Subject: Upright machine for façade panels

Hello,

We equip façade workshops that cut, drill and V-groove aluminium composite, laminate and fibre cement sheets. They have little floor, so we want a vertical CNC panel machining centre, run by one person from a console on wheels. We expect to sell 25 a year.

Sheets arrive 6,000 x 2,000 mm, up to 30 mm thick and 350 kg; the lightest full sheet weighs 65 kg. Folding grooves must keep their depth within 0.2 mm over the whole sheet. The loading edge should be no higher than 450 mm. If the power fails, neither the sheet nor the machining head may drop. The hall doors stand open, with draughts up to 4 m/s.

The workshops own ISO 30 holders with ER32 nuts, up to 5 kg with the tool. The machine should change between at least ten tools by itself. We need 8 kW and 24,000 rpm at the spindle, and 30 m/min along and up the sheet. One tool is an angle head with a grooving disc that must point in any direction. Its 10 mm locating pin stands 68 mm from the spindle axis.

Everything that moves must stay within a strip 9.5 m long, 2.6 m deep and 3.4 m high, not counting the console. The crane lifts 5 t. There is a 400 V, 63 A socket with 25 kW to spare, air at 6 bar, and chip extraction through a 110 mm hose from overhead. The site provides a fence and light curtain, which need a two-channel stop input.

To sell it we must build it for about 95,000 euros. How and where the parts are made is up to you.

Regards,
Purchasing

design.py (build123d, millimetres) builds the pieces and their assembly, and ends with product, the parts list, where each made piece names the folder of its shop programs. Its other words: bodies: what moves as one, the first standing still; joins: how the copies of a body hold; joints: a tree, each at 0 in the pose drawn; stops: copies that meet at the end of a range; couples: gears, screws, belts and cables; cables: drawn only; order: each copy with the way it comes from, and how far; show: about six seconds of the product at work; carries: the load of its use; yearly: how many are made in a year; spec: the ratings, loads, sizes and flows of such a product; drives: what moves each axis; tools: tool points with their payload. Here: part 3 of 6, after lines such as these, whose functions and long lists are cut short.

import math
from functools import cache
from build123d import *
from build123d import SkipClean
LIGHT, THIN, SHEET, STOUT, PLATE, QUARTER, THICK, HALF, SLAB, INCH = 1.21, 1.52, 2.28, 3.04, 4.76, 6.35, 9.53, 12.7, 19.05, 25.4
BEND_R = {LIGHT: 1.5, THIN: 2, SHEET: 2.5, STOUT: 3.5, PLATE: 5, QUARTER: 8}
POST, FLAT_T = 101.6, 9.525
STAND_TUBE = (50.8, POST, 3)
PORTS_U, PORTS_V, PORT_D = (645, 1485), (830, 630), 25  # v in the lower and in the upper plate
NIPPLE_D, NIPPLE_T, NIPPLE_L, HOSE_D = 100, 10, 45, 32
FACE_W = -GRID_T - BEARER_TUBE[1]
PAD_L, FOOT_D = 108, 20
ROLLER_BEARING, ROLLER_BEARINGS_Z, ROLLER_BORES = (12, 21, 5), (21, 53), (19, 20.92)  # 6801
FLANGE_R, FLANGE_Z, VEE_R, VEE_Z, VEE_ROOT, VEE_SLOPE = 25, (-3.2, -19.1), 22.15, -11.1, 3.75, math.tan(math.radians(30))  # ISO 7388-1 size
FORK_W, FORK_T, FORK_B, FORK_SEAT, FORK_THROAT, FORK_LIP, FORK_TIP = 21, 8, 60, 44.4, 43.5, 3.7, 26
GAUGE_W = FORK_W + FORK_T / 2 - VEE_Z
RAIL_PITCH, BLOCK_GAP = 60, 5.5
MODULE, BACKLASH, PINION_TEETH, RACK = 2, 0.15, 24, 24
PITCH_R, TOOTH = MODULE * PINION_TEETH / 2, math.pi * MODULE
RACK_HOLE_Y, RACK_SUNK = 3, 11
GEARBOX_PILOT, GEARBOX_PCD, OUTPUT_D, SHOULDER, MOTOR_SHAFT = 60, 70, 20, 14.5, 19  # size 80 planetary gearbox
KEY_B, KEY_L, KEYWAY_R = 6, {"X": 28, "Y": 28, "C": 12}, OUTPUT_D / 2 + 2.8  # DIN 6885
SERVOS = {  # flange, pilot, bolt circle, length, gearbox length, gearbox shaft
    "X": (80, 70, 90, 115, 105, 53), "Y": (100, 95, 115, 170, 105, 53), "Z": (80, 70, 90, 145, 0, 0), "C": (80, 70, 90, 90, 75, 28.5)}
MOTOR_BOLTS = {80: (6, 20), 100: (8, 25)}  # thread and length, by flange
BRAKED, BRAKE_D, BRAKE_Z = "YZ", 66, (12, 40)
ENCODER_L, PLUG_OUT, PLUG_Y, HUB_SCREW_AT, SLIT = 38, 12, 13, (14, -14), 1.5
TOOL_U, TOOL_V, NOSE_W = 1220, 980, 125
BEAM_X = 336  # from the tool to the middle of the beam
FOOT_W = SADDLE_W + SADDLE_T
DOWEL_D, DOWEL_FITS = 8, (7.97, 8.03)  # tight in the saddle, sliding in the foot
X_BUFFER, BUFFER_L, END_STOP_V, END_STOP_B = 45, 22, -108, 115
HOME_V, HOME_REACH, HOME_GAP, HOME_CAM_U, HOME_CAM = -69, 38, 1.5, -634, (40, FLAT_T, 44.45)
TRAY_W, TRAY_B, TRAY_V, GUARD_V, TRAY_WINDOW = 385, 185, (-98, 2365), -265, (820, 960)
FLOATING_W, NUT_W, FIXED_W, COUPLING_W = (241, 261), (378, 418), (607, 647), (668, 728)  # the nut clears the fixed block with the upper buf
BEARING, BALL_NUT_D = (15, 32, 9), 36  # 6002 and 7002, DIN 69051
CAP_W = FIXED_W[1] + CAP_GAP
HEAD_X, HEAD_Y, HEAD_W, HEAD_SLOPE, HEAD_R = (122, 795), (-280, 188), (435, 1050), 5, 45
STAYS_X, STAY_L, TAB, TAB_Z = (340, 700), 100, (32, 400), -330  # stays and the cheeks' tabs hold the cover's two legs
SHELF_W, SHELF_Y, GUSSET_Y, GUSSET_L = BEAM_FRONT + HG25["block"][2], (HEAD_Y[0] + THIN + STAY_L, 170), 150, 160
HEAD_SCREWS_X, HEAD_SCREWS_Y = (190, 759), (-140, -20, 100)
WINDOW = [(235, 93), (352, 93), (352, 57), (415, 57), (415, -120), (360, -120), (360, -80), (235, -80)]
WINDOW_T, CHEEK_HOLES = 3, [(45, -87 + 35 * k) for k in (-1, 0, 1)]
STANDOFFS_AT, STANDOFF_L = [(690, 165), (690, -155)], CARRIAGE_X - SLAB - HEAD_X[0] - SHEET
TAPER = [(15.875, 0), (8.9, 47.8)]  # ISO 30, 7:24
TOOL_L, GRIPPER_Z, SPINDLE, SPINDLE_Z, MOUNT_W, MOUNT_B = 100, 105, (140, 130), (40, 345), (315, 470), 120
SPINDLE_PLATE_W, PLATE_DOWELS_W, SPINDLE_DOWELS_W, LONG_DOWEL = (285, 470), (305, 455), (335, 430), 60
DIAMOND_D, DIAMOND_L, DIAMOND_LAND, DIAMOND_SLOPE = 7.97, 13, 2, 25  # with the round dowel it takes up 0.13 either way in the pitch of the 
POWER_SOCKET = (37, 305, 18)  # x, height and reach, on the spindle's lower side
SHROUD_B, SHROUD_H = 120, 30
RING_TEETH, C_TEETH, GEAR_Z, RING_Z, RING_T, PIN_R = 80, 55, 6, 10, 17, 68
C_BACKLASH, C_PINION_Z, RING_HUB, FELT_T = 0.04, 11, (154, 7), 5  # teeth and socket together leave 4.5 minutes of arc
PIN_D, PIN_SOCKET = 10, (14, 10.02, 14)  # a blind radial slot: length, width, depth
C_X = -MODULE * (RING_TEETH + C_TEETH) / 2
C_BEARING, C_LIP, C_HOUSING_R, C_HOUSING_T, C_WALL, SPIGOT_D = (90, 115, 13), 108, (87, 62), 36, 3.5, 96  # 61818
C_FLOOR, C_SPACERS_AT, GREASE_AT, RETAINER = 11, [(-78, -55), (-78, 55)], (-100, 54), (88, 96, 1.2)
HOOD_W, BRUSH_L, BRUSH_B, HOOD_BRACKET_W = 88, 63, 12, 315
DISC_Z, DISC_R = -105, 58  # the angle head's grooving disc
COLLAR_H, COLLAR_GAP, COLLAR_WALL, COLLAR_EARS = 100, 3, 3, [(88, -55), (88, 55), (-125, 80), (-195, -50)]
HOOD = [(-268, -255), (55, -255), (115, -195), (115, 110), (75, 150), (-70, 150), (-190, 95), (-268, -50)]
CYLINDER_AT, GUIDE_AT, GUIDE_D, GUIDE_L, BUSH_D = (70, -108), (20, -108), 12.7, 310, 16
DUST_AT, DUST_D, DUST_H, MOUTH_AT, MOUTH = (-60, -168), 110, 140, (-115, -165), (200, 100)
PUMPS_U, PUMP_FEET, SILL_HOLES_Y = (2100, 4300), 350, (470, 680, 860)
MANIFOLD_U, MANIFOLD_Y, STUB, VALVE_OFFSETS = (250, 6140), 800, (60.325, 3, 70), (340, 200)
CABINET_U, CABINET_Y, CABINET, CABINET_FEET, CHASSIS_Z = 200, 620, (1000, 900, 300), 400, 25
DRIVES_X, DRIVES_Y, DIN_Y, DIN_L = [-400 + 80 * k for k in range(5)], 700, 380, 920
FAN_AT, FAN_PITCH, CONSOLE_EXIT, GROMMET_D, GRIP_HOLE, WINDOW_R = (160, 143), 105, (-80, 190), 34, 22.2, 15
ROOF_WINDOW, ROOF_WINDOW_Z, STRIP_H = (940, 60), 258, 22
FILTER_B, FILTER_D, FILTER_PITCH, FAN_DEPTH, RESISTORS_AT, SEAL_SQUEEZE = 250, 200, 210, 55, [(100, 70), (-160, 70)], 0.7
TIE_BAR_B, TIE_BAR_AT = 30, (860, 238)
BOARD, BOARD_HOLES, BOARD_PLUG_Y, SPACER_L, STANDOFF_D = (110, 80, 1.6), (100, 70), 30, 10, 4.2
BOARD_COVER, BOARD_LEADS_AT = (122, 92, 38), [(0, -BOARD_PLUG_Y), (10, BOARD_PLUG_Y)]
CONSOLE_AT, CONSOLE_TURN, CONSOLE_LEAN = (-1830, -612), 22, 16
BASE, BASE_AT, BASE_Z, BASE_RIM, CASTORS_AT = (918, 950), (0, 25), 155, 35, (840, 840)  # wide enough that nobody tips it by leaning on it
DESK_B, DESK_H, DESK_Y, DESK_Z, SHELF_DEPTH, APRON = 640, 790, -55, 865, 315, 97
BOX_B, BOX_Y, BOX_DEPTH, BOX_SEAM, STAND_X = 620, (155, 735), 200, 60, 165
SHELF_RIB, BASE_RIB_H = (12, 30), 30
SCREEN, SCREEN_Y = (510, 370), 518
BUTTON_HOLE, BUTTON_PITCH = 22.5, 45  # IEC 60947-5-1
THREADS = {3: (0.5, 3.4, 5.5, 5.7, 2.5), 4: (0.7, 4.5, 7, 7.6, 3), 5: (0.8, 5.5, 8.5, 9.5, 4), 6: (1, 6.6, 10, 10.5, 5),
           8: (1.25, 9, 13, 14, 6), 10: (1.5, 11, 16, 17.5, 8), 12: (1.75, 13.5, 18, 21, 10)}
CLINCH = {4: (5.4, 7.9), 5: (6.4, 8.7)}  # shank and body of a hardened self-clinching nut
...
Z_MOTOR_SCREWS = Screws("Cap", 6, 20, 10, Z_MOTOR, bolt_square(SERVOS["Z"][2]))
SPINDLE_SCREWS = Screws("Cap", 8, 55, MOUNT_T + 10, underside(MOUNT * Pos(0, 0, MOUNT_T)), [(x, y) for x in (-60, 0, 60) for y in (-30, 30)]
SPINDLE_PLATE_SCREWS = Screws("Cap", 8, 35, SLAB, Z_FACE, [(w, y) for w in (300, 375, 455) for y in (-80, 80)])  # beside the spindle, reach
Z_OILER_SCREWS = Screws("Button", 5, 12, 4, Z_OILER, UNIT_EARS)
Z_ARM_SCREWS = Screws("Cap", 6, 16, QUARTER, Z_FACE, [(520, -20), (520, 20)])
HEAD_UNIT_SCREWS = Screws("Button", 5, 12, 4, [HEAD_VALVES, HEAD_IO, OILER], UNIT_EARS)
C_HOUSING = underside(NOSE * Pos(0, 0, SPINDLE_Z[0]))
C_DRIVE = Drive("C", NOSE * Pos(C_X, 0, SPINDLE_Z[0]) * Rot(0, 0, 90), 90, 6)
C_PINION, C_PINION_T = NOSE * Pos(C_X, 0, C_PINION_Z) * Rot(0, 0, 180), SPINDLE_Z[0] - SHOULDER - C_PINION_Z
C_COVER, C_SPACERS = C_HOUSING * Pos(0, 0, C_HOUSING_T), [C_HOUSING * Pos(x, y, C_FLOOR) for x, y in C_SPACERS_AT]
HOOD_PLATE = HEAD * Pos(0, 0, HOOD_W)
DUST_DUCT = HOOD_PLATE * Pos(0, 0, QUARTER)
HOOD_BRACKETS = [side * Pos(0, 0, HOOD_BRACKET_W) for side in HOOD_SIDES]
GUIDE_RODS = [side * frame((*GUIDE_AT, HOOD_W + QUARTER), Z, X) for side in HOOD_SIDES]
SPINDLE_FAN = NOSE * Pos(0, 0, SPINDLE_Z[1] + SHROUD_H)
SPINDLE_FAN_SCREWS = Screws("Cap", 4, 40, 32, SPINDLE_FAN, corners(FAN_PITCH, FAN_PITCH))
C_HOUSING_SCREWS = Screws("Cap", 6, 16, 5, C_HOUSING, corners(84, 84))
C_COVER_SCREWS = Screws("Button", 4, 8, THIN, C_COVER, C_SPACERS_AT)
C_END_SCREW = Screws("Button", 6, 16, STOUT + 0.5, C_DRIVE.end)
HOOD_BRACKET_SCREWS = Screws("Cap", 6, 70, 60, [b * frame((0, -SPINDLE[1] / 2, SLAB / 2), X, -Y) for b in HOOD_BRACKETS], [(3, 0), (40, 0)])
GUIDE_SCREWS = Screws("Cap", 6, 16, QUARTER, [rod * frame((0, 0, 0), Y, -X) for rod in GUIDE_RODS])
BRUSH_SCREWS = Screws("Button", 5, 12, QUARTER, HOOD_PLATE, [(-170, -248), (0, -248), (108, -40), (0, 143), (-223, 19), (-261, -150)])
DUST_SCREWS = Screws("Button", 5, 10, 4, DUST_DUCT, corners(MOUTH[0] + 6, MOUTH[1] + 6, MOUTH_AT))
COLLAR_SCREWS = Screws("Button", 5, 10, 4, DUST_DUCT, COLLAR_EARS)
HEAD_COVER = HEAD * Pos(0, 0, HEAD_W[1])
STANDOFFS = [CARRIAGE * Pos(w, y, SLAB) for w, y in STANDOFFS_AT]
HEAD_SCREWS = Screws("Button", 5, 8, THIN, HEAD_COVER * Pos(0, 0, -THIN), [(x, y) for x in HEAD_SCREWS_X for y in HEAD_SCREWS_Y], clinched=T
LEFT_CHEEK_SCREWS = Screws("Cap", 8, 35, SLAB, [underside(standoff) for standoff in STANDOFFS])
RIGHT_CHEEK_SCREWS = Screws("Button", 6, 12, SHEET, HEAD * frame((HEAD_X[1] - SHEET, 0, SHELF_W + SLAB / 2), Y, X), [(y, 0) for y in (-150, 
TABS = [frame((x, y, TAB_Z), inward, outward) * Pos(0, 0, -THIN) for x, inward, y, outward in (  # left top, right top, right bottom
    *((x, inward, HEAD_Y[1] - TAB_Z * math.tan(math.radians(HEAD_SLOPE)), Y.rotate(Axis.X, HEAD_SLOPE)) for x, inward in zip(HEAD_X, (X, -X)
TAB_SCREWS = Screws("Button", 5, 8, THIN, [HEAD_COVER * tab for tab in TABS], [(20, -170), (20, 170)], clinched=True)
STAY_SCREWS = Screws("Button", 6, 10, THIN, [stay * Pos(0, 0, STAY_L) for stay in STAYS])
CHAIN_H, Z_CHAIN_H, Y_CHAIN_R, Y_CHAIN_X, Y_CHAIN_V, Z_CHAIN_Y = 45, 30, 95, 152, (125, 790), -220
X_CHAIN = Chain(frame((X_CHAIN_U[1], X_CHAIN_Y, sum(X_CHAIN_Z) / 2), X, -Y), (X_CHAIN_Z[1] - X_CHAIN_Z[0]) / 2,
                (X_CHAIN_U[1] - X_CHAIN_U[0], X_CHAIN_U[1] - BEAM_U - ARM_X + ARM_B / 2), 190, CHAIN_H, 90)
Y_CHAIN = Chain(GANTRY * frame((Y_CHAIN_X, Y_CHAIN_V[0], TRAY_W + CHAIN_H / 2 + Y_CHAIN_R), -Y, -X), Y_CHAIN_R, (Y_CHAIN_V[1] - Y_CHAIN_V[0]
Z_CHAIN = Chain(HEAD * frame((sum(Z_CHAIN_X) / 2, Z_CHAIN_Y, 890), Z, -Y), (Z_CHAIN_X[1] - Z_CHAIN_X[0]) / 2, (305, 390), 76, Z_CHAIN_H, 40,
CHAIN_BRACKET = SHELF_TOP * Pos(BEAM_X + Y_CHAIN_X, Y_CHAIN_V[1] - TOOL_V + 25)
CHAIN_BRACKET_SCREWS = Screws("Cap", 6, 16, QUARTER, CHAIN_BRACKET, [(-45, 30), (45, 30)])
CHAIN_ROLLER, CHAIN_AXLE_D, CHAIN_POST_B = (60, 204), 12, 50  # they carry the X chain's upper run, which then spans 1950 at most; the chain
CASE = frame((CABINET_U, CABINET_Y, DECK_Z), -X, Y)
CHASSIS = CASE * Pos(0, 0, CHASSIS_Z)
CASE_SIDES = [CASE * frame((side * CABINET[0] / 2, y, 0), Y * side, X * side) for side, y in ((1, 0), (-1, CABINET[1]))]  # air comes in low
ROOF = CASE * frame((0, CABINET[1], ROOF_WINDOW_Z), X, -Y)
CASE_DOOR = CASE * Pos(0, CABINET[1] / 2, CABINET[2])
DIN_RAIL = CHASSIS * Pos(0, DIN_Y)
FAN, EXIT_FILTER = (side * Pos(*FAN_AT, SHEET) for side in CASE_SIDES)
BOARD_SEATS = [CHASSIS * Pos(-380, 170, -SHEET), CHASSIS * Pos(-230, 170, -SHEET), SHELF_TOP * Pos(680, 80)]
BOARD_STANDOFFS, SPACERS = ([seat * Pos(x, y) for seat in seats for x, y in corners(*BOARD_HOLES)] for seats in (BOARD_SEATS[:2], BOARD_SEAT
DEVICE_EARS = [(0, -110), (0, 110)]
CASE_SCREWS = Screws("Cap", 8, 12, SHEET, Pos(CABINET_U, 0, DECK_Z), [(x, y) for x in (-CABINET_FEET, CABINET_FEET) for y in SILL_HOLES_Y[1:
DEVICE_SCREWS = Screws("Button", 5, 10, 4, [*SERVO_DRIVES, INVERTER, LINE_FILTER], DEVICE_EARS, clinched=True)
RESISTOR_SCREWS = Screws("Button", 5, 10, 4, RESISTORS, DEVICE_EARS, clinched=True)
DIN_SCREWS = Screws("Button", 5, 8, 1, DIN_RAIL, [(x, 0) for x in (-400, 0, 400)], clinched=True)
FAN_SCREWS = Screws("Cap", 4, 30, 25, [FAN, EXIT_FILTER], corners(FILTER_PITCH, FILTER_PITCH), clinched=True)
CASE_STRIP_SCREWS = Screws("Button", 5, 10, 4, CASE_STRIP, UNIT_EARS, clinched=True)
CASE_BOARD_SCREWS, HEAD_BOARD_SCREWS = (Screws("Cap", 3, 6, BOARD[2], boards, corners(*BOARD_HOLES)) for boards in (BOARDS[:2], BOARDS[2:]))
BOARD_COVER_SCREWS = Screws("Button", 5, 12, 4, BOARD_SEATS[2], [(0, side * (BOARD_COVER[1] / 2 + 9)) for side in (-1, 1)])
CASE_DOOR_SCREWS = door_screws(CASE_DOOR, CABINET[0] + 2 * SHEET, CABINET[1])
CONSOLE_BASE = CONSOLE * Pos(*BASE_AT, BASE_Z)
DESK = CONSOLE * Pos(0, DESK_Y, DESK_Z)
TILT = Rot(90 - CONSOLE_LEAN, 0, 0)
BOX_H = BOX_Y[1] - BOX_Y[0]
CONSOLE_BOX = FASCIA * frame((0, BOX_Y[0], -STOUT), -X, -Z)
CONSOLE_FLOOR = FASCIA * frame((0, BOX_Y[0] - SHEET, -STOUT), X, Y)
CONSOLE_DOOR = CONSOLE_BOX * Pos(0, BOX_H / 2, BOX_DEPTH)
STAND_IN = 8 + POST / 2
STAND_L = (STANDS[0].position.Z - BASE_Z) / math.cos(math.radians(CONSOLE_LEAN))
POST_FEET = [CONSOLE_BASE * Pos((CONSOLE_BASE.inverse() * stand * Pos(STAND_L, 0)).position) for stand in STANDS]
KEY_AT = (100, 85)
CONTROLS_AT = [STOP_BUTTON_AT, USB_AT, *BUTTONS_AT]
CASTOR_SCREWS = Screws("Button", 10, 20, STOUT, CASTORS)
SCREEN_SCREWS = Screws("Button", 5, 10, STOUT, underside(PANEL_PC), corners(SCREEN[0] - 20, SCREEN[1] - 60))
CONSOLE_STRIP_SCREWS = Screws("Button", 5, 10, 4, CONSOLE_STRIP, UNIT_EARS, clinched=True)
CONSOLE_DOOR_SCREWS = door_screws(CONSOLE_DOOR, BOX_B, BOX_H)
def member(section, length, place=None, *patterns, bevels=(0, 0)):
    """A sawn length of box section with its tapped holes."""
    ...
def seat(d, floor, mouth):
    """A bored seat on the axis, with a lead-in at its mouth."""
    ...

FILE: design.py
def make_y_chain_bracket():
    rise = TRAY_W + 2 * Y_CHAIN_R - SHELF_W - SLAB - QUARTER
    with BuildPart() as part:
        folded([(-75, rise), (0, rise), (0, 0), (45, 0)], QUARTER, -Y_CHAIN.width / 2, Y_CHAIN.width / 2, Plane.YZ)
        clearance_holes(part, CHAIN_BRACKET, CHAIN_BRACKET_SCREWS)
        tapped_holes(part, CHAIN_BRACKET, Y_CHAIN.ends[1])
    return part.part


# ================================================================ C axis and hood
def pear(grow, start, end, mode=Mode.ADD):
    """The outline round the ring gear and its pinion."""
    big, small = (r + grow for r in C_HOUSING_R)
    cos = (big - small) / C_X
    sin = math.sqrt(1 - cos * cos)
    with BuildSketch(Plane.XY.offset(start)) as sketch:
        with BuildLine():
            a = ThreePointArc((big * cos, -big * sin), (big, 0), (big * cos, big * sin))
            b = ThreePointArc((C_X + small * cos, small * sin), (C_X - small, 0), (C_X + small * cos, -small * sin))
            Line(a @ 1, b @ 0)
            Line(b @ 1, a @ 0)
        make_face()
    extrude(sketch.sketch, end - start, dir=Z, mode=mode)


def make_c_housing():
    with BuildPart() as part:
        pear(0, 0, C_HOUSING_T)
        pear(-C_WALL, C_FLOOR, C_HOUSING_T, CUT)
        bore(SPIGOT_D, 0, C_FLOOR)
        bore(GEARBOX_PILOT, 0, C_FLOOR, [(C_X, 0)])
        bore(GEARBOX_PCD + 14, C_DRIVE.face_screws.grip, C_FLOOR, [(C_X, 0)])
        bore(C_COVER_SCREWS.d, 0, C_FLOOR, C_SPACERS_AT)
        bore(6, 0, C_FLOOR, [GREASE_AT])
        clearance_holes(part, C_HOUSING, C_HOUSING_SCREWS, C_DRIVE.face_screws, counterbore=10)
    return part.part


def make_c_gear_cover():
    with BuildPart() as part:
        pear(-0.5, 0, THIN)
        bore(RING_HUB[0] + 1.5, 0, THIN)
        clearance_holes(part, C_COVER, C_COVER_SCREWS)
    return part.part


def make_c_ring_gear():
    """Its hub runs in the felt seal of the grease-packed housing, and has the socket for the angle head's pin."""
    top, (length, width, depth) = RING_T + RING_HUB[1], PIN_SOCKET
    with BuildPart() as part:
        gear(RING_TEETH, 0, RING_T, C_BACKLASH)
        boss(RING_HUB[0], RING_T, top)
        bore(C_LIP, 0, top)
        seat(C_BEARING[1] + 0.03, RING_T - C_BEARING[2], top)
        with BuildSketch(Plane.XY.offset(top)), Locations((PIN_R, 0)):
            SlotOverall(length, width)
        extrude(amount=-depth, mode=CUT)
    return part.part


def make_c_pinion():
    with BuildPart() as part:
        gear(C_TEETH, 0, C_PINION_T, C_BACKLASH)
        seat(OUTPUT_D, 0, C_PINION_T)
        block(0, KEYWAY_R, -KEY_B / 2, KEY_B / 2, 0, C_PINION_T, CUT)
    return part.part


def make_end_washer():
    with BuildPart() as part:
        boss(32, 0, STOUT)
        bore(THREADS[6][1], 0, STOUT)
    return part.part


def make_hood_bracket():
    with BuildPart() as part:
        prism(oblong(-5, 90, -SPINDLE[1] / 2 - HOOD_BRACKET_SCREWS.grip, -SPINDLE[1] / 2, 2), 0, SLAB)
        bore(NOSE_THREAD[0], 0, SLAB, [CYLINDER_AT])
        bore(BUSH_D, 0, SLAB, [GUIDE_AT])
        clearance_holes(part, HOOD_BRACKETS[0], HOOD_BRACKET_SCREWS)
    return part.part


def make_guide_rod():
    with BuildPart() as part:
        boss(GUIDE_D, 0, GUIDE_L, plane=Plane.YZ)
        tapped_holes(part, GUIDE_RODS[0], GUIDE_SCREWS, blind=True)
    return part.part


def make_hood_plate():
    with BuildPart() as part:
        prism([(x, y, 15) for x, y in HOOD], 0, QUARTER)
        pear(COLLAR_GAP, 0, QUARTER, CUT)
        with BuildSketch():
            with Locations(MOUTH_AT):
                RectangleRounded(MOUTH[0] - 6, MOUTH[1] - 6, 22)
        extrude(amount=QUARTER, mode=CUT)
        bore(10.5, 0, QUARTER, [CYLINDER_AT, (-CYLINDER_AT[0], -CYLINDER_AT[1])])
        clearance_holes(part, HOOD_PLATE, GUIDE_SCREWS, BRUSH_SCREWS)
        tapped_holes(part, HOOD_PLATE, DUST_SCREWS, COLLAR_SCREWS)
    return part.part


def make_hood_collar():
    """Slides over the C housing, and shuts the hood's back at every working height."""
    with BuildPart() as part:
        pear(COLLAR_GAP + COLLAR_WALL, 0, COLLAR_H)
        boss(32, 0, COLLAR_SCREWS.grip, COLLAR_EARS)
        pear(COLLAR_GAP, 0, COLLAR_H, CUT)
        clearance_holes(part, DUST_DUCT, COLLAR_SCREWS)
    return part.part


def make_dust_duct():
    """Gathers the chips from the hood's lower side into a spigot for the 110 mm hose of the site's overhead extraction; the room over it is kept free."""
    flange, neck = DUST_SCREWS.grip, DUST_H - 45
    with BuildPart() as part:
        with BuildSketch():
            with Locations(MOUTH_AT):
                RectangleRounded(MOUTH[0] + 22, MOUTH[1] + 22, 8)
        extrude(amount=flange)
        for wall, mode in ((0, Mode.ADD), (3, CUT)):
            with BuildSketch(Plane.XY.offset(flange)) as mouth:
                with Locations(MOUTH_AT):
                    RectangleRounded(MOUTH[0] - 2 * wall, MOUTH[1] - 2 * wall, 25 - wall)
            with BuildSketch(Plane.XY.offset(neck)):
                with BuildLine():
                    for k in range(4):
                        CenterArc(DUST_AT, DUST_D / 2 - wall, 90 * k - 25, 50)
                        CenterArc(DUST_AT, DUST_D / 2 - wall, 90 * k + 25, 40)
                make_face()
            loft(mode=mode)
            extrude(mouth.sketch, -flange, mode=mode)
            boss(DUST_D - 2 * wall, neck, DUST_H, [DUST_AT], mode=mode)
        clearance_holes(part, DUST_DUCT, DUST_SCREWS)
    return part.part


# ================================================================ Head cover; its front face is z = 0
HEAD_DEPTH = HEAD_W[1] - HEAD_W[0]


def head_top(z):
    return HEAD_Y[1] - z * math.tan(math.radians(HEAD_SLOPE))


def make_head_cover():
    chain_x = BEAM_X + Y_CHAIN_X
    with BuildPart() as part:
        folded([(head_top(-HEAD_DEPTH), -HEAD_DEPTH), (HEAD_Y[1], 0), (HEAD_Y[0], 0), (HEAD_Y[0], -HEAD_DEPTH)], THIN, *HEAD_X, Plane.YZ, HEAD_R)
        prism([(x, y, 5) for x, y in WINDOW], -THIN, 0, mode=CUT)
        prism(oblong(0, 270, HEAD_Y[0] - 50, -178, 12), -HEAD_DEPTH - 1, 1, mode=CUT)  # the Z chain swings through here
        prism(oblong(chain_x - 75, chain_x + 75, -HEAD_DEPTH - 20, TRAY_W + 2 * Y_CHAIN_R + CHAIN_H + 8 - HEAD_W[1], 6), -HEAD_Y[0] - 5, -HEAD_Y[0] + 5, Plane.XZ, CUT)
        clearance_holes(part, HEAD_COVER, HEAD_SCREWS, TAB_SCREWS, STAY_SCREWS)
    return part.part


def cheek(x, low, tabs):
    """A side of the head cover, as far as the bend of its front flange, with the tabs that the cover's legs are screwed to."""
    gap, bend = THIN + 0.5, THIN + SHEET + BEND_R[SHEET] + 1
    side = [(head_top(-HEAD_DEPTH) - gap, -HEAD_DEPTH), (head_top(-gap) - gap, -gap, HEAD_R), (low, -gap, HEAD_R if low < -200 else 2), (low, -HEAD_DEPTH)]
    prism(side, x, x + SHEET, Plane.YZ)
    block(x, x + SHEET, -500, 500, -bend, 0, CUT)
    for tab in tabs:
        prism(centred(20, TAB[1] + 6), THIN - bend, 5, Plane(tab), CUT)
        folded([(TAB[0], 0), (0, 0), (0, -20)], SHEET, -TAB[1] / 2, TAB[1] / 2, Plane(tab * Plane.XZ.location))


def make_left_cheek():
    x = HEAD_X[0]
    with BuildPart() as part:
        cheek(x, -176, TABS[:1])
        bore(9, x - 1, x + 3, CHEEK_HOLES, Plane.YZ)
        folded([(HEAD_SCREWS_X[0] + 14, -THIN), (x, -THIN), (x, -20)], SHEET, -140, 176, Plane.XZ)
        prism([(170, -HEAD_DEPTH - 1), (138, -232, 15), (28, -232, 15), (10, -28, 15), (-135, -28, 15), (-135, -300), (-112, -HEAD_DEPTH - 1)], x - 1, x + 3, Plane.YZ, CUT)
        clinch_holes(part, HEAD_COVER, HEAD_SCREWS, TAB_SCREWS)
    return part.part


def make_right_cheek():
    x = HEAD_X[1]
    with BuildPart() as part:
        cheek(x - SHEET, HEAD_Y[0] + THIN + 0.5, TABS[1:])
        folded([(x, -20), (x, -THIN), (HEAD_SCREWS_X[1] - 14, -THIN)], SHEET, -140, 230, Plane.XZ)
        with Locations([(x, -210 + 20 * k, -170) for k in range(10)]):
            Box(10, 7, 200, mode=CUT)
        clearance_holes(part, HEAD_COVER, RIGHT_CHEEK_SCREWS)
        clinch_holes(part, HEAD_COVER, HEAD_SCREWS, TAB_SCREWS)
    return part.part


def make_head_window():
    xs, ys = zip(*WINDOW)
    with BuildPart() as part:
        prism(oblong(min(xs) - 15, max(xs) + 15, min(ys) - 15, max(ys) + 15, 8), 0, WINDOW_T)
    return part.part


def make_board_cover():
    """Keeps chips off the valve board in the head."""
    length, width, height = BOARD_COVER
    with BuildPart() as part:
        prism(centred(length, width, 4), 0, height)
        prism(centred(24, width + 34, 6), 0, BOARD_COVER_SCREWS.grip)
        prism(centred(length - 4, width - 4, 2), 0, height - 2, mode=CUT)
        bore(5.5, 0, height, BOARD_LEADS_AT)
        clearance_holes(part, BOARD_SEATS[2], BOARD_COVER_SCREWS)
    return part.part


def make_cover_standoff():
    with BuildPart() as part:
        boss(SLAB, 0, STANDOFF_L)
        tapped_holes(part, STANDOFFS[0], LEFT_CHEEK_SCREWS, blind=True)
    return part.part


# ================================================================ Cabinet
def make_cabinet_shell():
    width, height, depth = CABINET
    with BuildPart() as part:
        folded([(0, depth), (0, 0), (height, 0), (height, depth)], SHEET, -width / 2, width / 2, Plane.YZ)
        prism(centred(*ROOF_WINDOW, WINDOW_R), -5, 1, Plane((0, height, ROOF_WINDOW_Z), X, Y), CUT)
        bore(GRIP_HOLE, -5, 1, [CONSOLE_EXIT], Plane.XZ)
        clearance_holes(part, CASE, CASE_SCREWS)
        clinch_holes(part, CASE, RESISTOR_SCREWS)
    return part.part


def make_cabinet_side():
    with BuildPart() as part:
        prism(oblong(0, CABINET[1], 0, CABINET[2], 2), 0, SHEET)
        bore(FILTER_D, 0, SHEET, [FAN_AT])
        clinch_holes(part, CASE_SIDES[0], FAN_SCREWS, CASE_DOOR_SCREWS)
    return part.part


def make_chassis_plate():
    half, foot = CABINET[0] / 2 - 35, SHEET - CHASSIS_Z
    with BuildPart() as part:
        folded([(half, foot), (half, 0), (-half, 0), (-half, foot)], SHEET, 50 - CABINET[1], -50, Plane.XZ)
        bore(STANDOFF_D, -SHEET, 0, spots_on(CHASSIS, BOARD_STANDOFFS))
        clinch_holes(part, CHASSIS, DEVICE_SCREWS, DIN_SCREWS, CASE_STRIP_SCREWS)
    return part.part


def make_tie_bar():
    """Every cable that leaves through the roof is tied to it."""
    with BuildPart() as part:
        prism(centred(CABINET[0], TIE_BAR_B), 0, PLATE)
        slots((6, 12), (20, 0), (47, 1), (0, 0), PLATE)
    return part.part


def door(width, height, place, screws):
    """A lid whose two flanges lap over the sides of its box."""
    with BuildPart() as part:
        folded([(-width / 2, -28), (-width / 2, BEND_R[THIN]), (width / 2, BEND_R[THIN]), (width / 2, -28)], THIN, 2 - height / 2, height / 2 - 2, Plane.XZ)
        clearance_holes(part, place, screws)
    return part.part


def make_cabinet_door():
    return door(CABINET[0] + 2 * SHEET, CABINET[1], CASE_DOOR, CASE_DOOR_SCREWS)


def make_valve_board():
    """Eight 24 V valve outputs with their lamps."""
    with BuildPart() as part:
        prism(centred(*BOARD[:2]), 0, BOARD[2])
        bore(3.2, 0, BOARD[2], corners(*BOARD_HOLES))
    return part.part


# ================================================================ Console
def make_console_base():
    a, b, corner = BASE[0] / 2, BASE[1] / 2, STOUT + BEND_R[STOUT] + 1
    with BuildPart() as part:
        folded([(a, -BASE_RIM), (a, 0), (-a, 0), (-a, -BASE_RIM)], STOUT, corner - b, b - corner, Plane.XZ)
        folded([(b, -BASE_RIM), (b, 0), (-b, 0), (-b, -BASE_RIM)], STOUT, corner - a, a - corner, Plane.YZ)
        bore(GROMMET_D, -STOUT, 0, spots_on(CONSOLE_BASE, POST_FEET))
        clearance_holes(part, CONSOLE_BASE, CASTOR_SCREWS)
    return part.part


def make_base_rib():
    half, corner = BASE[0] / 2 - STOUT - 0.5, 5
    with BuildPart() as part:
        prism([(-half, -BASE_RIB_H), (half, -BASE_RIB_H), (half, -corner), (half - corner, 0), (corner - half, 0), (-half, -corner)], 0, PLATE)
    return part.part


def make_shelf_rib():
    """Carries the keyboard shelf from the front of a post."""
    lean, front, (tip, root) = math.radians(CONSOLE_LEAN), 8 - SHELF_DEPTH, SHELF_RIB
    at_post = [(z * math.tan(lean) + (STOUT + STAND_IN - POST / 2) / math.cos(lean), z) for z in (-STOUT - root, -STOUT)]
    with BuildPart() as part:
        prism([(front, -STOUT), (front, -STOUT - tip, 5), *at_post], 0, PLATE)
    return part.part


def make_console_post():
    return member(STAND_TUBE, STAND_L, bevels=(0, -CONSOLE_LEAN))


def make_console_desk():
    """Fascia, keyboard shelf and the apron with its hand hold, in one sheet."""
    lean, half, fascia = math.radians(CONSOLE_LEAN), DESK_B / 2, Plane(TILT)
    with BuildPart() as part:
        folded([(DESK_H * math.sin(lean), DESK_H * math.cos(lean)), (0, 0), (-SHELF_DEPTH, 0), (-SHELF_DEPTH, -APRON)], STOUT, -half, half, Plane.YZ)
        fillet(part.edges().filter_by(Axis((0, 0, 0), fascia.z_dir)).sort_by(Axis.Z)[-2:], 25)
        chamfer(part.edges().filter_by(Axis.Y).sort_by(Axis.Z)[:2], 70)
        prism(oblong(-150, 170, -68, -30, 15), SHELF_DEPTH - 5, SHELF_DEPTH + 1, Plane.XZ, CUT)
        prism(oblong(20 - SCREEN[0] / 2, SCREEN[0] / 2 - 20, SCREEN_Y - SCREEN[1] / 2 + 20, SCREEN_Y + SCREEN[1] / 2 - 20, 3), -5, 1, fascia, CUT)
        bore(BUTTON_HOLE, -5, 1, CONTROLS_AT, fascia)
        clearance_holes(part, DESK, SCREEN_SCREWS)
    return part.part


def make_console_box():
    half = BOX_B / 2
    with BuildPart() as part:
        folded([(half, BOX_SEAM), (half, BOX_H), (-half, BOX_H), (-half, BOX_SEAM)], SHEET, 0, BOX_DEPTH, Plane.XY)
        bore(BUTTON_HOLE, half - 5, half + 1, [KEY_AT], Plane.YZ)
        clinch_holes(part, CONSOLE_BOX, CONSOLE_DOOR_SCREWS)
    return part.part


def make_console_floor():
    half, rim = BOX_B / 2, BOX_SEAM + SHEET
    with BuildPart() as part:
        folded([(-half, rim), (-half, 0), (half, 0), (half, rim)], SHEET, -BOX_DEPTH, 0, Plane.XZ)
        bore(GRIP_HOLE, 0, SHEET, [(-STAND_X, STAND_IN), (STAND_X, STAND_IN)])
        clinch_holes(part, CONSOLE_FLOOR, CONSOLE_STRIP_SCREWS)
    return part.part


def make_console_door():
    return door(BOX_B, BOX_H, CONSOLE_DOOR, CONSOLE_DOOR_SCREWS)


# ================================================================ Bought: fasteners
@cache
def make_screw(head, d, length):
    _, _, cap_d, button_d, key = THREADS[d]
    shank = [(0, -length), (0.4 * d, -length), (d / 2, 0.1 * d - length), (d / 2, 0)]
    with BuildPart() as part:
        if head == "Cap":
            turned([*shank, (cap_d / 2, 0), (cap_d / 2, d), (0, d)])
            prism(hexagon(key), 0.45 * d, d, mode=CUT)
        elif head == "Shoulder":
            turned([*shank[:3], (d / 2, -HANGERS.grip), (0.6 * d, -HANGERS.grip), (0.6 * d, 0), (d, 0), (d, 0.9 * d), (0, 0.9 * d)])
            prism(hexagon(0.6 * d), 0.4 * d, d, mode=CUT)
        else:
            turned([*shank, (button_d / 2, 0), (button_d / 2, 0.12 * d), (0.42 * d, 0.55 * d), (0, 0.55 * d)])
            prism(hexagon(0.6 * d), 0.2 * d, d, mode=CUT)
    return part.part

def screws(head, d, length):
    return [place * make_screw(head, d, length) for place in Screws.every[head, d, length]]


def make_nut(d, flats, height):
    with BuildPart() as part:
        prism(hexagon(flats), 0, height)
        bore(d, 0, height)
    return part.part


def make_ring(inner, outer, height):
    with BuildPart() as part:
        boss(outer, 0, height)
        bore(inner, 0, height)
    return part.part


def make_round(profile):
    with BuildPart() as part:
        turned(profile)
    return part.part


def make_outer_ring(seal, land, outer, width):
    """A bearing's outer ring with its balls and seals, which stand back from the faces."""
    side = [(seal / 2, 0.3), (land / 2, 0.3), (land / 2, 0), (outer / 2, 0)]
    return make_round(side + [(r, width - z) for r, z in side[::-1]])


def make_roller_bearing():
    inner, outer, width = ROLLER_BEARING
    side = [(inner / 2, 0), (7.45, 0), (7.45, 0.3), (9, 0.3), (9, 0), (outer / 2, 0)]
    return make_round(side + [(r, width - z) for r, z in side[::-1]])


def make_retaining_ring():
    with BuildPart() as part:
        add(make_ring(*RETAINER))
        block(0, RETAINER[1], -3, 3, 0, RETAINER[2], CUT)
    return part.part


def make_dowel(length=30):
    r, lead = DOWEL_D / 2, 0.8
    return make_round([(0, 0), (r - lead, 0), (r, lead), (r, length - lead), (r - lead, length), (0, length)])


def make_diamond_pin():
    """Round and ground to m6 in plate and mount, relieved in the spindle. It is pressed in with its two lands square to the line to the round dowel."""
    neck, r, land = LONG_DOWEL - DIAMOND_L, DIAMOND_D / 2, DIAMOND_LAND / 2
    flank = math.sqrt(r * r - land * land)
    waist = land + flank * math.tan(math.radians(DIAMOND_SLOPE))
    with BuildPart() as part:
        with BuildSketch(Plane.XY.offset(neck)):
            with BuildLine():
                for side in (-1, 1):
                    ThreePointArc((-land, side * flank), (0, side * r), (land, side * flank))
                    Polyline((side * land, -flank), (side * waist, 0), (side * land, flank))
            make_face()
        extrude(amount=DIAMOND_L)
        boss(DOWEL_D, 0, neck)
        add(make_dowel(LONG_DOWEL), mode=Mode.INTERSECT)  # lead-ins at both ends
    return part.part


def make_grease_nipple():  # DIN 71412 A
    with BuildPart() as part:
        turned([(0, -5.5), (3, -5.5), (3, 3), (2, 6), (3.25, 8), (2, 10), (0, 10)])
        prism(hexagon(7), 0, 3)
    return part.part


def make_rating_plate():
    with BuildPart() as part:
        prism(oblong(750, 845, 1585, 1695, 4), -0.8, 0)
    return part.part


def make_key(size):
    with BuildPart() as part:
        Box(KEY_B, KEY_B, KEY_L[size])
    return part.part


def make_spacer(d, length):
    with BuildPart() as part:
        prism(hexagon(THREADS[d][2]), 0, length)
        boss(d, -2 * d, 0)
        bore(d, length - 2 * d - 1, length)
    return part.part


def make_clinch_nut(d):
    shank, body = CLINCH[d]
    return make_round([(d / 2, -0.9), (shank / 2, -0.9), (shank / 2, 0), (body / 2, 0), (body / 2, 2), (d / 2, 2)])


def make_earth_stud():  # drawn as one with its ring lugs, serrated washer and nut
    with BuildPart() as part:
        turned([(0, 0), (10, 0), (10, 2), (7, 2), (7, 6), (3, 6), (3, 16), (0, 16)])
        prism(hexagon(10), 6, 11)
        block(-4, 4, -18, 18, 2, 8)
    return part.part


def make_levelling_foot():
    return make_round([(0, 0), (52, 0), (52, 12), (22, 24), (16, 34), (0, 34)])


def make_foot_stud():
    with BuildPart() as part:
        prism(hexagon(22), 34, 44)
        boss(FOOT_D, 44, 112)
    return part.part


def make_x_buffer():
    return make_round([(0, -16), (5, -16), (5, 0), (20, 0), (20, 10), (12, X_BUFFER), (0, X_BUFFER)])


def make_buffer(d=20, length=BUFFER_L):
    return make_round([(0, -10), (3, -10), (3, 0), (d / 2, 0), (d / 2, length - 2), (d / 2 - 2, length), (0, length)])


# ================================================================ Bought: guides and gearing
def rail_section(guide, play=0):
    a, h = guide["rail"][0] / 2 + play, guide["rail"][1]
    side = [(a, 0), (a, 0.25 * h), (a - 3, 0.4 * h), (a - 3, 0.55 * h), (a, 0.7 * h), (a, h - 2), (a - 2, h + play)]
    return side + [(-y, z) for y, z in side[::-1]]


def make_rail(guide, length, place, pattern):
    with BuildPart() as part:
        prism(rail_section(guide), 0, length, Plane.YZ)
        clearance_holes(part, place, pattern, counterbore=10)
    return part.part


def make_guide_block(guide):
    length, width, height = guide["block"]
    with BuildPart() as part:
        block(12 - length / 2, length / 2 - 12, -width / 2, width / 2, BLOCK_GAP, height)
        block(-length / 2, length / 2, 1 - width / 2, width / 2 - 1, BLOCK_GAP, height - 1.5)  # ball returns and wipers
        prism(rail_section(guide, 0.04), -length, length, Plane.YZ, CUT)
        bore(guide["screw"], height - 8, height, corners(*guide["holes"]))
    return part.part


def make_rack(teeth, place, pattern):  # butted lengths are drawn as one
    tip, slope = -RACK / 2, math.tan(math.radians(20))
    root, narrow, wide = tip + 2.25 * MODULE, TOOTH / 4 - 1.25 * MODULE * slope, TOOTH / 4 + MODULE * slope
    edge = [(TOOTH * k + x, y) for k in range(teeth) for x, y in ((narrow, root), (wide, tip), (TOOTH - wide, tip), (TOOTH - narrow, root))]
    with BuildPart() as part, SkipClean():
        extrude(Face(Wire.make_polygon([(0, RACK / 2), (0, root), *edge, (teeth * TOOTH, root), (teeth * TOOTH, RACK / 2)])), RACK, dir=Z)
        clearance_holes(part, place, pattern, counterbore=RACK_SUNK + 1)
    return part.part


def make_pinion():
    """As it sits on the gearbox, whose face is z = 0."""
    shaft = SERVOS["X"][5]
    with BuildPart() as part:
        gear(PINION_TEETH, -shaft - 9.5, -shaft + 12.5)
        boss(36, -shaft, -SHOULDER)
        bore(OUTPUT_D, -shaft - 0.5, 0)
        block(0, KEYWAY_R, -KEY_B / 2, KEY_B / 2, -shaft + 5, 0, CUT)
        bore(THREADS[6][1], -shaft - 4, -shaft)
        bore(11, -shaft - 11, -shaft - 4)
    return part.part


def make_gearbox(size, drive):
    flange, pilot, _, _, length, _ = SERVOS[size]
    with BuildPart() as part:
        boss(GEARBOX_PILOT - 0.04, -3, 0)
        boss(80, 0, length - 25)
        prism(octagon(flange, flange, 3), length - 25, length)
        turned([(0, -3), (12.55, -3), (12.55, 14), (28.5, 14), (28.5, length - 42), (18.05, length - 42), (18.05, length - 32), (21.5, length - 32),
                (21.5, length - 4), (pilot / 2, length - 4), (pilot / 2, length), (0, length)], CUT)
        bore(10, -flange, 0, [(HUB_SCREW_AT[0], length + HUB_SCREW_AT[1])], Plane.XZ)  # for the key
        tapped_holes(part, drive.place, drive.face_screws, drive.motor_screws, blind=True)
    return part.part


def make_gearbox_output(size):
    *_, length, shaft = SERVOS[size]
    r = OUTPUT_D / 2 - 0.01
    with BuildPart() as part:
        turned([(0, -shaft), (r - 0.5, -shaft), (r, 0.5 - shaft), (r, -SHOULDER), (12.5, -SHOULDER), (12.5, 14.05), (28, 14.05), (28, length - 47), (0, length - 47)])
        block(OUTPUT_D / 2 - 3.5, OUTPUT_D, -KEY_B / 2, KEY_B / 2, -SHOULDER - 1.5 - KEY_L[size], -SHOULDER - 1.5, CUT)
        bore(6, -shaft, 16 - shaft)
    return part.part


def make_gearbox_input():
    """Sun wheel and slit clamping hub; z = 0 is the motor's flange."""
    with BuildPart() as part:
        turned([(0, -46.9), (24, -46.9), (24, -42.05), (18, -42.05), (18, -24), (20, -24), (20, -6), (0, -6)])
        bore(MOTOR_SHAFT, -36, 0)
        block(0, 21, -SLIT / 2, SLIT / 2, -30, 0, CUT)
        clearance_holes(part, Y_DRIVE.motor, Y_DRIVE.hub_screw, counterbore=15)
        tapped_holes(part, Y_DRIVE.motor, Y_DRIVE.hub_screw)
    return part.part


def make_servo_stator(size):
    flange, pilot, pcd, length, *_ = SERVOS[size]
    _, hole, head, *_ = THREADS[MOTOR_BOLTS[flange][0]]
    waist, plugs = pcd / math.sqrt(2) - head - 2, [(flange / 2 + PLUG_OUT, y) for y in (-PLUG_Y, PLUG_Y)]
    with BuildPart() as part:
        boss(pilot - 0.04, -3, 0)
        prism(octagon(flange, flange, 3), 0, 10)
        prism(octagon(flange, waist, 3), 10, length)
        prism(octagon(waist, flange, 3), 10, length)
        block(flange / 2 - 1, flange / 2 + PLUG_OUT, -22, 22, length - 40, length - 18)
        boss(20, length - 42, length, plugs)  # keyed sockets for power and encoder
        bore(hole, 0, 10, bolt_square(pcd))
        bore(MOTOR_SHAFT + 0.1, -3, length)
        bore(41, 19.95, length - 19.95)
        if size in BRAKED:
            bore(BRAKE_D, *BRAKE_Z)
    return part.part


def make_servo_rotor(size):
    length = SERVOS[size][3]
    with BuildPart() as part:
        boss(MOTOR_SHAFT, -35, length - 1)
        chamfer(part.edges().sort_by(Axis.Z)[0], 0.5)
        boss(40, 20, length - 20)
    return part.part


def make_brake():
    """Spring-applied: magnet, armature and pressure plate round the rotor's hub."""
    front, back = BRAKE_Z
    r = BRAKE_D / 2
    return make_round([(20.1, front), (r, front), (r, front + 4), (r - 5, front + 4), (r - 5, front + 9), (r, front + 9), (r, back), (20.1, back)])


def make_encoder():
    with BuildPart() as part:
        prism(centred(70, 70, 26), 0, ENCODER_L)
        chamfer(part.edges().group_by(Axis.Z)[-1], 4)
    return part.part


def make_ball_screw():  # the ball track is drawn plain
    """Its z is w."""
    end, r = FLOATING_BEARING_W + BEARING[2], BEARING[0] / 2
    return make_round([(0, end - 12), (r - 0.5, end - 12), (r, end - 11.5), (r, end), (10, end), (10, SCREW_END_W), (r, SCREW_END_W),
                       (r, CAP_W + 20), (6, CAP_W + 20), (6, COUPLING_W[0] + 20), (0, COUPLING_W[0] + 20)])


def make_ball_nut():
    with BuildPart() as part:
        boss(58, 0, 10)
        block(-22, 22, -30, 30, 0, 10, Mode.INTERSECT)
        boss(BALL_NUT_D - 0.04, -39, 0)
        bore(20.1, -39, 10)
        clearance_holes(part, on_screw(NUT_W[1]), NUT_SCREWS)
    return part.part


def make_locknut():
    with BuildPart() as part:
        boss(20, 0, 10)
        prism(hexagon(22), 10, 18)
        bore(BEARING[0], 0, 18)
    return part.part


def make_coupling():
    length = COUPLING_W[1] - COUPLING_W[0]
    bellows = [(19 if k % 2 else 15, 20 + 2 * k) for k in range(9)]
    with BuildPart() as part:
        turned([(6, 0), (20, 0), (20, 20), *bellows, (20, 36), (20, length), (MOTOR_SHAFT / 2, length), (MOTOR_SHAFT / 2, 21), (6, 21)])
        for z in (0, length - 15):
            block(0, 21, -SLIT / 2, SLIT / 2, z, z + 15, CUT)
    return part.part


def make_chain_roller():
    r, half, axle = CHAIN_ROLLER[0] / 2, CHAIN_ROLLER[1] / 2, CHAIN_AXLE_D / 2
    end = [(0, half + 8), (axle, half + 8), (axle, half - 0.5), (10, half - 0.5), (10, half - 3), (r - 1, half - 3), (r, half - 4)]
    return make_round(end + [(x, -z) for x, z in end[::-1]])


def make_chain(chain):
    """Side bands with a pivot at each link, cross bars inside and outside, and a fixing plate at each end."""
    r, h, half, (fixed, moving) = chain.radius, chain.height / 2, chain.width / 2, chain.runs
    band, count = chain.height / 6, round(math.pi * r / chain.pitch)
    links = [Pos(-chain.pitch * (k + 0.5), y) for run, y in ((fixed, -r), (moving, r)) for k in range(int((run - 45) // chain.pitch))]
    links += [Rot(0, 0, -180 * (k + 0.5) / count) * Pos(0, r) for k in range(count)]
    with BuildSketch() as cheeks:
        with BuildLine():
            Polyline((0, -r - h), (-fixed, -r - h), (-fixed, h - r), (0, h - r))
            ThreePointArc((0, h - r), (r - h, 0), (0, r - h))
            Polyline((0, r - h), (-moving, r - h), (-moving, r + h), (0, r + h))
            ThreePointArc((0, r + h), (r + h, 0), (0, -r - h))
        make_face()
        with Locations(links):
            Circle(h / 4, mode=CUT)
    with BuildPart() as part, SkipClean():
        for z in (-half, half - band):
            extrude(Pos(0, 0, z) * cheeks.sketch, band, dir=Z)
        for run, y, side in zip(chain.runs, (-r, r), chain.sides):
            block(-run, 45 - run, y - side * h, y - side * (h - 4), -half, half)
        clearance_holes(part, chain.place, *chain.ends)
        with Locations([link * Pos(0, side * (h - 2.5)) for link in links for side in (-1, 1)]):
            Box(chain.pitch / 3, 3, chain.width - band)
    return part.part


# ================================================================ Bought: spindle and tools
def spindle_shaft(play):
    return [(0, 0), (27.5 + play, 0), (27.5 + play, 80 - play), (38 + play, 80 - play), (38 + play, 260 + play), (17 + play, 260 + play), (17 + play, 320), (0, 320)]


def make_spindle():
    (front, back), r, shoulder = SPINDLE_Z, C_BEARING[0] / 2, RING_Z + C_BEARING[2]
    with BuildPart() as part:
        prism(octagon(*SPINDLE, 22), front, back)
        turned([(0, GEAR_Z), (r - 1, GEAR_Z), (r, GEAR_Z + 1), (r, shoulder), (SPIGOT_D / 2 - 0.02, shoulder), (SPIGOT_D / 2 - 0.02, front), (0, front)])
        turned(oblong(RETAINER[0] / 2, r, RING_Z - RETAINER[2] - 0.1, RING_Z), CUT)
        block(-SPINDLE[0] / 2 - 26, 0, -40, 40, back - 70, back - 10)  # terminal box
        boss(26, 0, SPINDLE[1] / 2 + POWER_SOCKET[2], [POWER_SOCKET[:2]], Plane.XZ)  # keyed power socket
        bore(DOWEL_FITS[1], SPINDLE[0] / 2 - 15, SPINDLE[0] / 2, [(0, w - NOSE_W) for w in SPINDLE_DOWELS_W], Plane.YZ)
        prism(centred(SHROUD_B, SHROUD_B, 6), back, back + SHROUD_H)
        bore(114, back, back + SHROUD_H)
        boss(70, back, back + 22)  # tool release cylinder
        turned(spindle_shaft(0.05), CUT)
        bore(34.1, 300, 325)
        tapped_holes(part, NOSE, SPINDLE_SCREWS, C_HOUSING_SCREWS, HOOD_BRACKET_SCREWS, SPINDLE_FAN_SCREWS, blind=True)
    return part.part


def make_spindle_fan():
    with BuildPart() as part:
        prism(centred(SHROUD_B, SHROUD_B, 6), 0, 38)
        turned(oblong(25, 57, 0, 34), CUT)
        for r in (25, 37, 49):
            turned([(r, 34), (r + 8, 34), (r + 8, 38), (r, 38)], CUT)
        with Locations((0, 0, 36)), PolarLocations(41, 4, 45):
            Box(36, 4, 4)
        clearance_holes(part, SPINDLE_FAN, SPINDLE_FAN_SCREWS, counterbore=10)
    return part.part


def make_spindle_shaft():
    with BuildPart() as part:
        turned(spindle_shaft(0))
        turned([(0, 0), *TAPER, (8.9, GRIPPER_Z), (0, GRIPPER_Z)], CUT)
    return part.part


def make_gripper():
    """The drawbar's four sprung fingers, which close on the pull stud."""
    head = TAPER[1][1] + 19
    with BuildPart() as part:
        turned([(6.46, GRIPPER_Z), (6.46, head), (5.9, head - 0.6), (6.6, head - 3), (7.26, head - 3), (7.26, GRIPPER_Z - 0.8), (8.9, GRIPPER_Z - 0.8), (8.9, GRIPPER_Z)])
        block(-10, 10, -SLIT / 2, SLIT / 2, 0, GRIPPER_Z - 5, CUT)
        block(-SLIT / 2, SLIT / 2, -10, 10, 0, GRIPPER_Z - 5, CUT)
    return part.part


VEE_MOUTH = VEE_ROOT + 2 * (FLANGE_R - VEE_R) * VEE_SLOPE
HOLDER_FLANGE = [(0, TAPER[1][1]), *TAPER[::-1], (TAPER[0][0], FLANGE_Z[0]), (FLANGE_R, FLANGE_Z[0]), (FLANGE_R, VEE_Z + VEE_MOUTH / 2),
                 (VEE_R, VEE_Z + VEE_ROOT / 2), (VEE_R, VEE_Z - VEE_ROOT / 2), (FLANGE_R, VEE_Z - VEE_MOUTH / 2), (FLANGE_R, FLANGE_Z[1])]


def make_tool_holder():
    """ISO 30 holder with its ER32 nut and a 90 degree V-cutter."""
    with BuildPart() as part:
        turned([*HOLDER_FLANGE, (20, FLANGE_Z[1]), (20, -35), (25, -35), (25, -54), (21, -58), (5, -58), (5, 5 - TOOL_L), (0.5, 0.5 - TOOL_L), (0, -TOOL_L)])
        for side in (-1, 1):
            block(side * 0.8, side * 6, 0, side * 6, -TOOL_L, 22 - TOOL_L, CUT)
    return part.part


def make_pull_stud():
    z = TAPER[1][1]
    return make_round([(0, z), (8.5, z), (8.5, z + 4), (4.5, z + 7), (4.5, z + 17), (6.5, z + 19), (6.5, z + 22), (4.5, z + 24), (0, z + 24)])


def make_angle_head():
    """Carries a grooving disc on a cross spindle."""
    with BuildPart() as part:
        turned([*HOLDER_FLANGE, (25, -42), (34, -42), (34, -70), (0, -70)])
        prism(centred(64, 64, 8), -135, -70)
        boss(30, 0, 70, [(0, DISC_Z)], Plane.XZ)
        revolve(outline([(0, -48), (DISC_R - 6, -48), (DISC_R, -54), (DISC_R - 6, -60), (0, -60)], Plane.XY.offset(DISC_Z)), Axis((0, 0, DISC_Z), Y))
    return part.part


def make_angle_head_collar():
    """The gap in its raised rim passes the fork's bracket one way round only, with the pin under the C ring's socket."""
    rim, gap = FORK_W - GAUGE_W - 1, FORK_B / 2 + 0.5
    with BuildPart() as part:
        turned([(FLANGE_R, -42), (56, -42), (56, rim), (48, rim), (48, -27), (FLANGE_R, -27)])
        block(-60, 0, -gap, gap, -27, 0, CUT)
        block(50, PIN_R + 8, -9, 9, -42, -27)
        boss(PIN_D, -27, RING_Z - RING_HUB[1] + PIN_SOCKET[2] - 3, [(PIN_R, 0)])
        chamfer(part.edges().sort_by(Axis.Z)[-1], 2)
    return part.part


def make_tool_setter():
    with BuildPart() as part:
        prism(centred(60, 114, 10), 0, 4)
        turned([(0, 4), (25, 4), (25, 52), (40, 52), (40, 68), (37, 71), (0, 71)])
        clearance_holes(part, SETTER, SETTER_SCREWS)
    return part.part


def make_brush():
    with BuildPart() as part:
        with BuildSketch():
            rim = add(outline([(x, y, 15) for x, y in HOOD]))
            offset(rim, -BRUSH_B - 2, mode=CUT)
        extrude(amount=-12)
        with BuildSketch(Plane.XY.offset(-12)):
            rim = add(outline([(x, y, 15) for x, y in HOOD]))
            offset(rim, -BRUSH_B / 2, mode=CUT)
        extrude(amount=12 - BRUSH_L)
        tapped_holes(part, HOOD_PLATE, BRUSH_SCREWS, blind=True)
    return part.part


# ================================================================ Bought: air and vacuum
def make_cylinder(stroke):
    """ISO 6432, bore 25; z = 0 is the shoulder behind its threaded nose."""
    with BuildPart() as part:
        turned([(5.05, 19), (11, 19), (11, 0), (15, 0), (15, -20), (13.5, -20), (13.5, -stroke - 35), (15, -stroke - 35), (15, -stroke - 55), (0, -stroke - 55),
                (0, -stroke - 35), (12.5, -stroke - 35), (12.5, -20), (5.05, -20)])
        boss(11, 13, 28, [(0, -10), (0, -stroke - 45)], Plane.XZ)  # push-in fittings
    return part.part


def make_piston_rod(reach):
    return make_round([(0, -35), (12.45, -35), (12.45, -20), (5, -20), (5, reach), (0, reach)])


def make_cylinder_sensor(stroke):
    """Clips on the barrel and reads the piston's magnet over the whole stroke."""
    front, back = -22, -stroke - 33
    with BuildPart() as part:
        block(-7, 7, 0, 28, back, front)
        for z in (back, front - 12):
            boss(30, z, z + 12)
        bore(27, back, front)
        block(-20, 20, -20, -3.6, back, front, CUT)
    return part.part


def make_guide_bush():
    return make_round([(GUIDE_D / 2 + 0.04, 0), (BUSH_D / 2, 0), (BUSH_D / 2, SLAB), (11, SLAB), (11, SLAB + 2), (GUIDE_D / 2 + 0.04, SLAB + 2)])


def make_vacuum_pump():
    with BuildPart() as part:
        for x in (-PUMP_FEET, PUMP_FEET):
            block(x - 40, x + 40, -PUMP_TRACK / 2 - 20, PUMP_TRACK / 2 + 20, 0, PUMP_SCREWS.grip)
        boss(60, PUMP_SCREWS.grip, 45, corners(2 * PUMP_FEET, 220))  # rubber mounts
        block(-420, 420, -150, 150, 45, 65)
        prism(oblong(-170, 170, 65, 420, 40), -20, 500, Plane.YZ)
        boss(270, -480, -20, [(0, 230)], Plane.YZ)
        block(-380, -120, -100, 100, 65, 150)
        block(-320, -180, -60, 60, 350, 420)  # terminal box
        boss(200, 420, 600, [(300, 40)])  # inlet filter with check valve
        boss(STUB[0], 600, 650, [(300, 40)])
        boss(STUB[0], 500, 540, [(0, 330)], Plane.YZ)  # exhaust
        clearance_holes(part, PUMPS[0], PUMP_SCREWS)
    return part.part


def make_zone_valve():
    with BuildPart() as part:
        boss(G34[0], -12, 0)
        prism(hexagon(36), 0, 14)
        prism(centred(56, 56, 6), 14, 74)
        boss(HOSE_D, 28, 70, [(0, 45)], Plane.XZ)
        block(-15, 15, -15, 28, 74, 114)  # pilot solenoid
        bore(20, -12, 50)
        bore(PORT_D, -12, 70, [(0, 45)], Plane.XZ)
    return part.part


def make_tube_fitting():
    with BuildPart() as part:
        boss(G14[0], -8, 0)
        prism(hexagon(17), 0, 8)
        boss(13, 8, 22)
        bore(6, -8, 22)
    return part.part


def eared(length, width, height):
    """A unit's body on a foot with two fixing ears."""
    prism(centred(120, min(width, 30), 4), 0, 4)
    prism(centred(length, width, 5), 0, height)
    bore(THREADS[5][1], 0, 4, UNIT_EARS)


def make_valve_block():
    with BuildPart() as part:
        eared(84, 70, 25)
        for x in (-26, 0, 26):
            block(x - 9, x + 9, -30, 55, 25, 60)
    return part.part


def make_vacuum_switch():
    with BuildPart() as part:
        eared(60, 60, 34)
        prism(oblong(-22, 22, -4, 22, 2), 33, 34, mode=CUT)  # display
        boss(9, 34, 36, [(x, -16) for x in (-15, 0, 15)])
    return part.part


def make_air_unit():
    with BuildPart() as part:
        eared(60, 60, 60)
        boss(42, -70, 120, [(0, 32)], Plane.XZ)
        boss(44, 60, 78)
        boss(12, 30, 58, [(22, 32)], Plane.YZ)  # ISO 6150 plug for the shop's air line
    return part.part


def make_lubricator():
    with BuildPart() as part:
        eared(86, 74, 72)
        boss(34, 72, 84)
    return part.part


def make_oil_distributor():
    with BuildPart() as part:
        eared(80, 24, 20)
        boss(9, 12, 26, [(x, 11) for x in (-27, -9, 9, 27)], Plane.XZ)
    return part.part


# ================================================================ Bought: electrics
def make_main_switch():
    with BuildPart() as part:
        eared(80, 100, 60)
        boss(60, 60, 68)
        block(-7, 7, -32, 32, 68, 88)
    return part.part


def make_supply_inlet():  # IEC 60309, 63 A, five pins
    with BuildPart() as part:
        eared(88, 100, 20)
        boss(82, 20, 90)
        bore(70, 30, 90)
        boss(8, 30, 75, [(18 * math.cos(k * 0.4 * math.pi), 18 * math.sin(k * 0.4 * math.pi)) for k in range(5)])
    return part.part


def make_home_switch():
    """The sensor slides in its clamp to set the gap, and passes over its cam."""
    with BuildPart() as part:
        prism(oblong(-HOME_REACH - 7, 18, -8, 8, 2), 0, HOME_SCREWS.grip)
        boss(8, FACE_W + HOME_CAM[2] + HOME_GAP - FOOT_W, 20, [(-HOME_REACH, 0)])
        clearance_holes(part, HOME_SWITCHES[0], HOME_SCREWS)
    return part.part


def make_io_module():
    with BuildPart() as part:
        eared(88, 60, 26)
        boss(12, 26, 36, [(x, y) for x in (-28, 0, 28) for y in (-15, 15)])  # keyed M12 sockets
    return part.part


def make_grommet(sheet, length, width=None):
    """Lines a round hole or a window in a sheet that lies on z = 0."""
    with BuildPart() as part:
        for grow, start, end, mode in ((0, 0, sheet, Mode.ADD), (3, -2, 0, Mode.ADD), (3, sheet, sheet + 2, Mode.ADD), (-8, -2, sheet + 2, CUT)):
            if width:
                prism(centred(length + grow, width + grow, WINDOW_R + grow / 2), start, end, mode=mode)
            else:
                boss(length + grow, start, end, mode=mode)
    return part.part


def make_roof_grommet():
    """Shuts the roof's window, and grips each cable in a hole of its own."""
    with BuildPart() as part:
        for grow, start, end in ((0, 0, SHEET), (3, -2, 0), (3, SHEET, SHEET + 2)):
            prism(centred(ROOF_WINDOW[0] + grow, ROOF_WINDOW[1] + grow, WINDOW_R + grow / 2), start, end)
        for d, place in Lead.holes:
            bore(d, -2, SHEET + 2, spots_on(ROOF, [place]))
    return part.part

def make_door_seal():
    """Sits on the cabinet's rim all round; it is drawn as it stands before the door squeezes it."""
    width, height, top = CABINET[0], CABINET[1] - 2 * SHEET, BEND_R[THIN] + SEAL_SQUEEZE
    with BuildPart() as part:
        prism(centred(width, height), -8, 0)
        prism(centred(width + 2, height + 2), 0, top)
        prism(centred(width - 14, height - 14, 3), -8, top, mode=CUT)
    return part.part


def make_cord_grip():
    """Snaps into a sheet that lies on z = 0; its cap nut closes the seal on the cable."""
    r = GRIP_HOLE / 2 - 0.05
    with BuildPart() as part:
        turned([(r - 1.2, -6), (r - 0.4, -6), (r + 0.45, 0), (r, 0), (r, SHEET), (14, SHEET), (14, 8), (10, 8), (10, 22), (8, 25), (6, 25), (6, 8), (r - 1.2, 6)])
        prism(hexagon(24), 10, 20)
        bore(12, 8, 25)
        for length, width in ((30, 4), (4, 30)):
            prism(centred(length, width), -6, SHEET, mode=CUT)
    return part.part


def make_terminal_strip():
    with BuildPart() as part:
        eared(88, 44, STRIP_H)
    return part.part


def make_limit_sensor():
    with BuildPart() as part:
        boss(SENSOR_THREAD[0], 0, 50)
        boss(10, 50, 62)
    return part.part


def make_device(width, depth):
    """A drive or filter on a back plate with two ears, with its terminal strips in front."""
    with BuildPart() as part:
        prism(centred(width, 240, 3), 0, 4)
        block(-width / 2, width / 2, -98, 98, 4, depth - 10)
        for y in (-60, 60):
            block(-12, 12, y - 25, y + 25, depth - 10, depth)
        bore(THREADS[5][1], 0, 4, DEVICE_EARS)
    return part.part


def make_din_rail():  # IEC 60715, 35 x 7.5
    side = [(13.5, 0), (13.5, 6.5), (17.5, 6.5), (17.5, 7.5), (12.5, 7.5), (12.5, 1)]
    with BuildPart() as part:
        prism(side + [(-y, z) for y, z in side[::-1]], -DIN_L / 2, DIN_L / 2, Plane.YZ)
        clearance_holes(part, DIN_RAIL, DIN_SCREWS)
    return part.part


def make_din_device(width, height, depth):
    """A housing with two sprung catches for the rail."""
    side = [(17.55, 7.5), (17.55, 6.45), (17, 6.45), (17.55, 4.5), (19, 4.5), (19, 7.5), (height / 2, 7.5), (height / 2, depth - 20), (22, depth - 20), (22, depth)]
    with BuildPart() as part:
        prism(side + [(-y, z) for y, z in side[::-1]], -width / 2, width / 2, Plane.YZ)
    return part.part


def make_exit_filter():
    """A louvred frame that holds a filter mat."""
    with BuildPart() as part:
        prism(centred(FILTER_B, FILTER_B, 8), 0, FAN_SCREWS.grip)
        bore(FILTER_D - 10, 0, 8)
        slots((190, 9), (0, 16), (1, 13), (0, 0, FAN_SCREWS.grip), 3)
        clearance_holes(part, FAN, FAN_SCREWS)
    return part.part
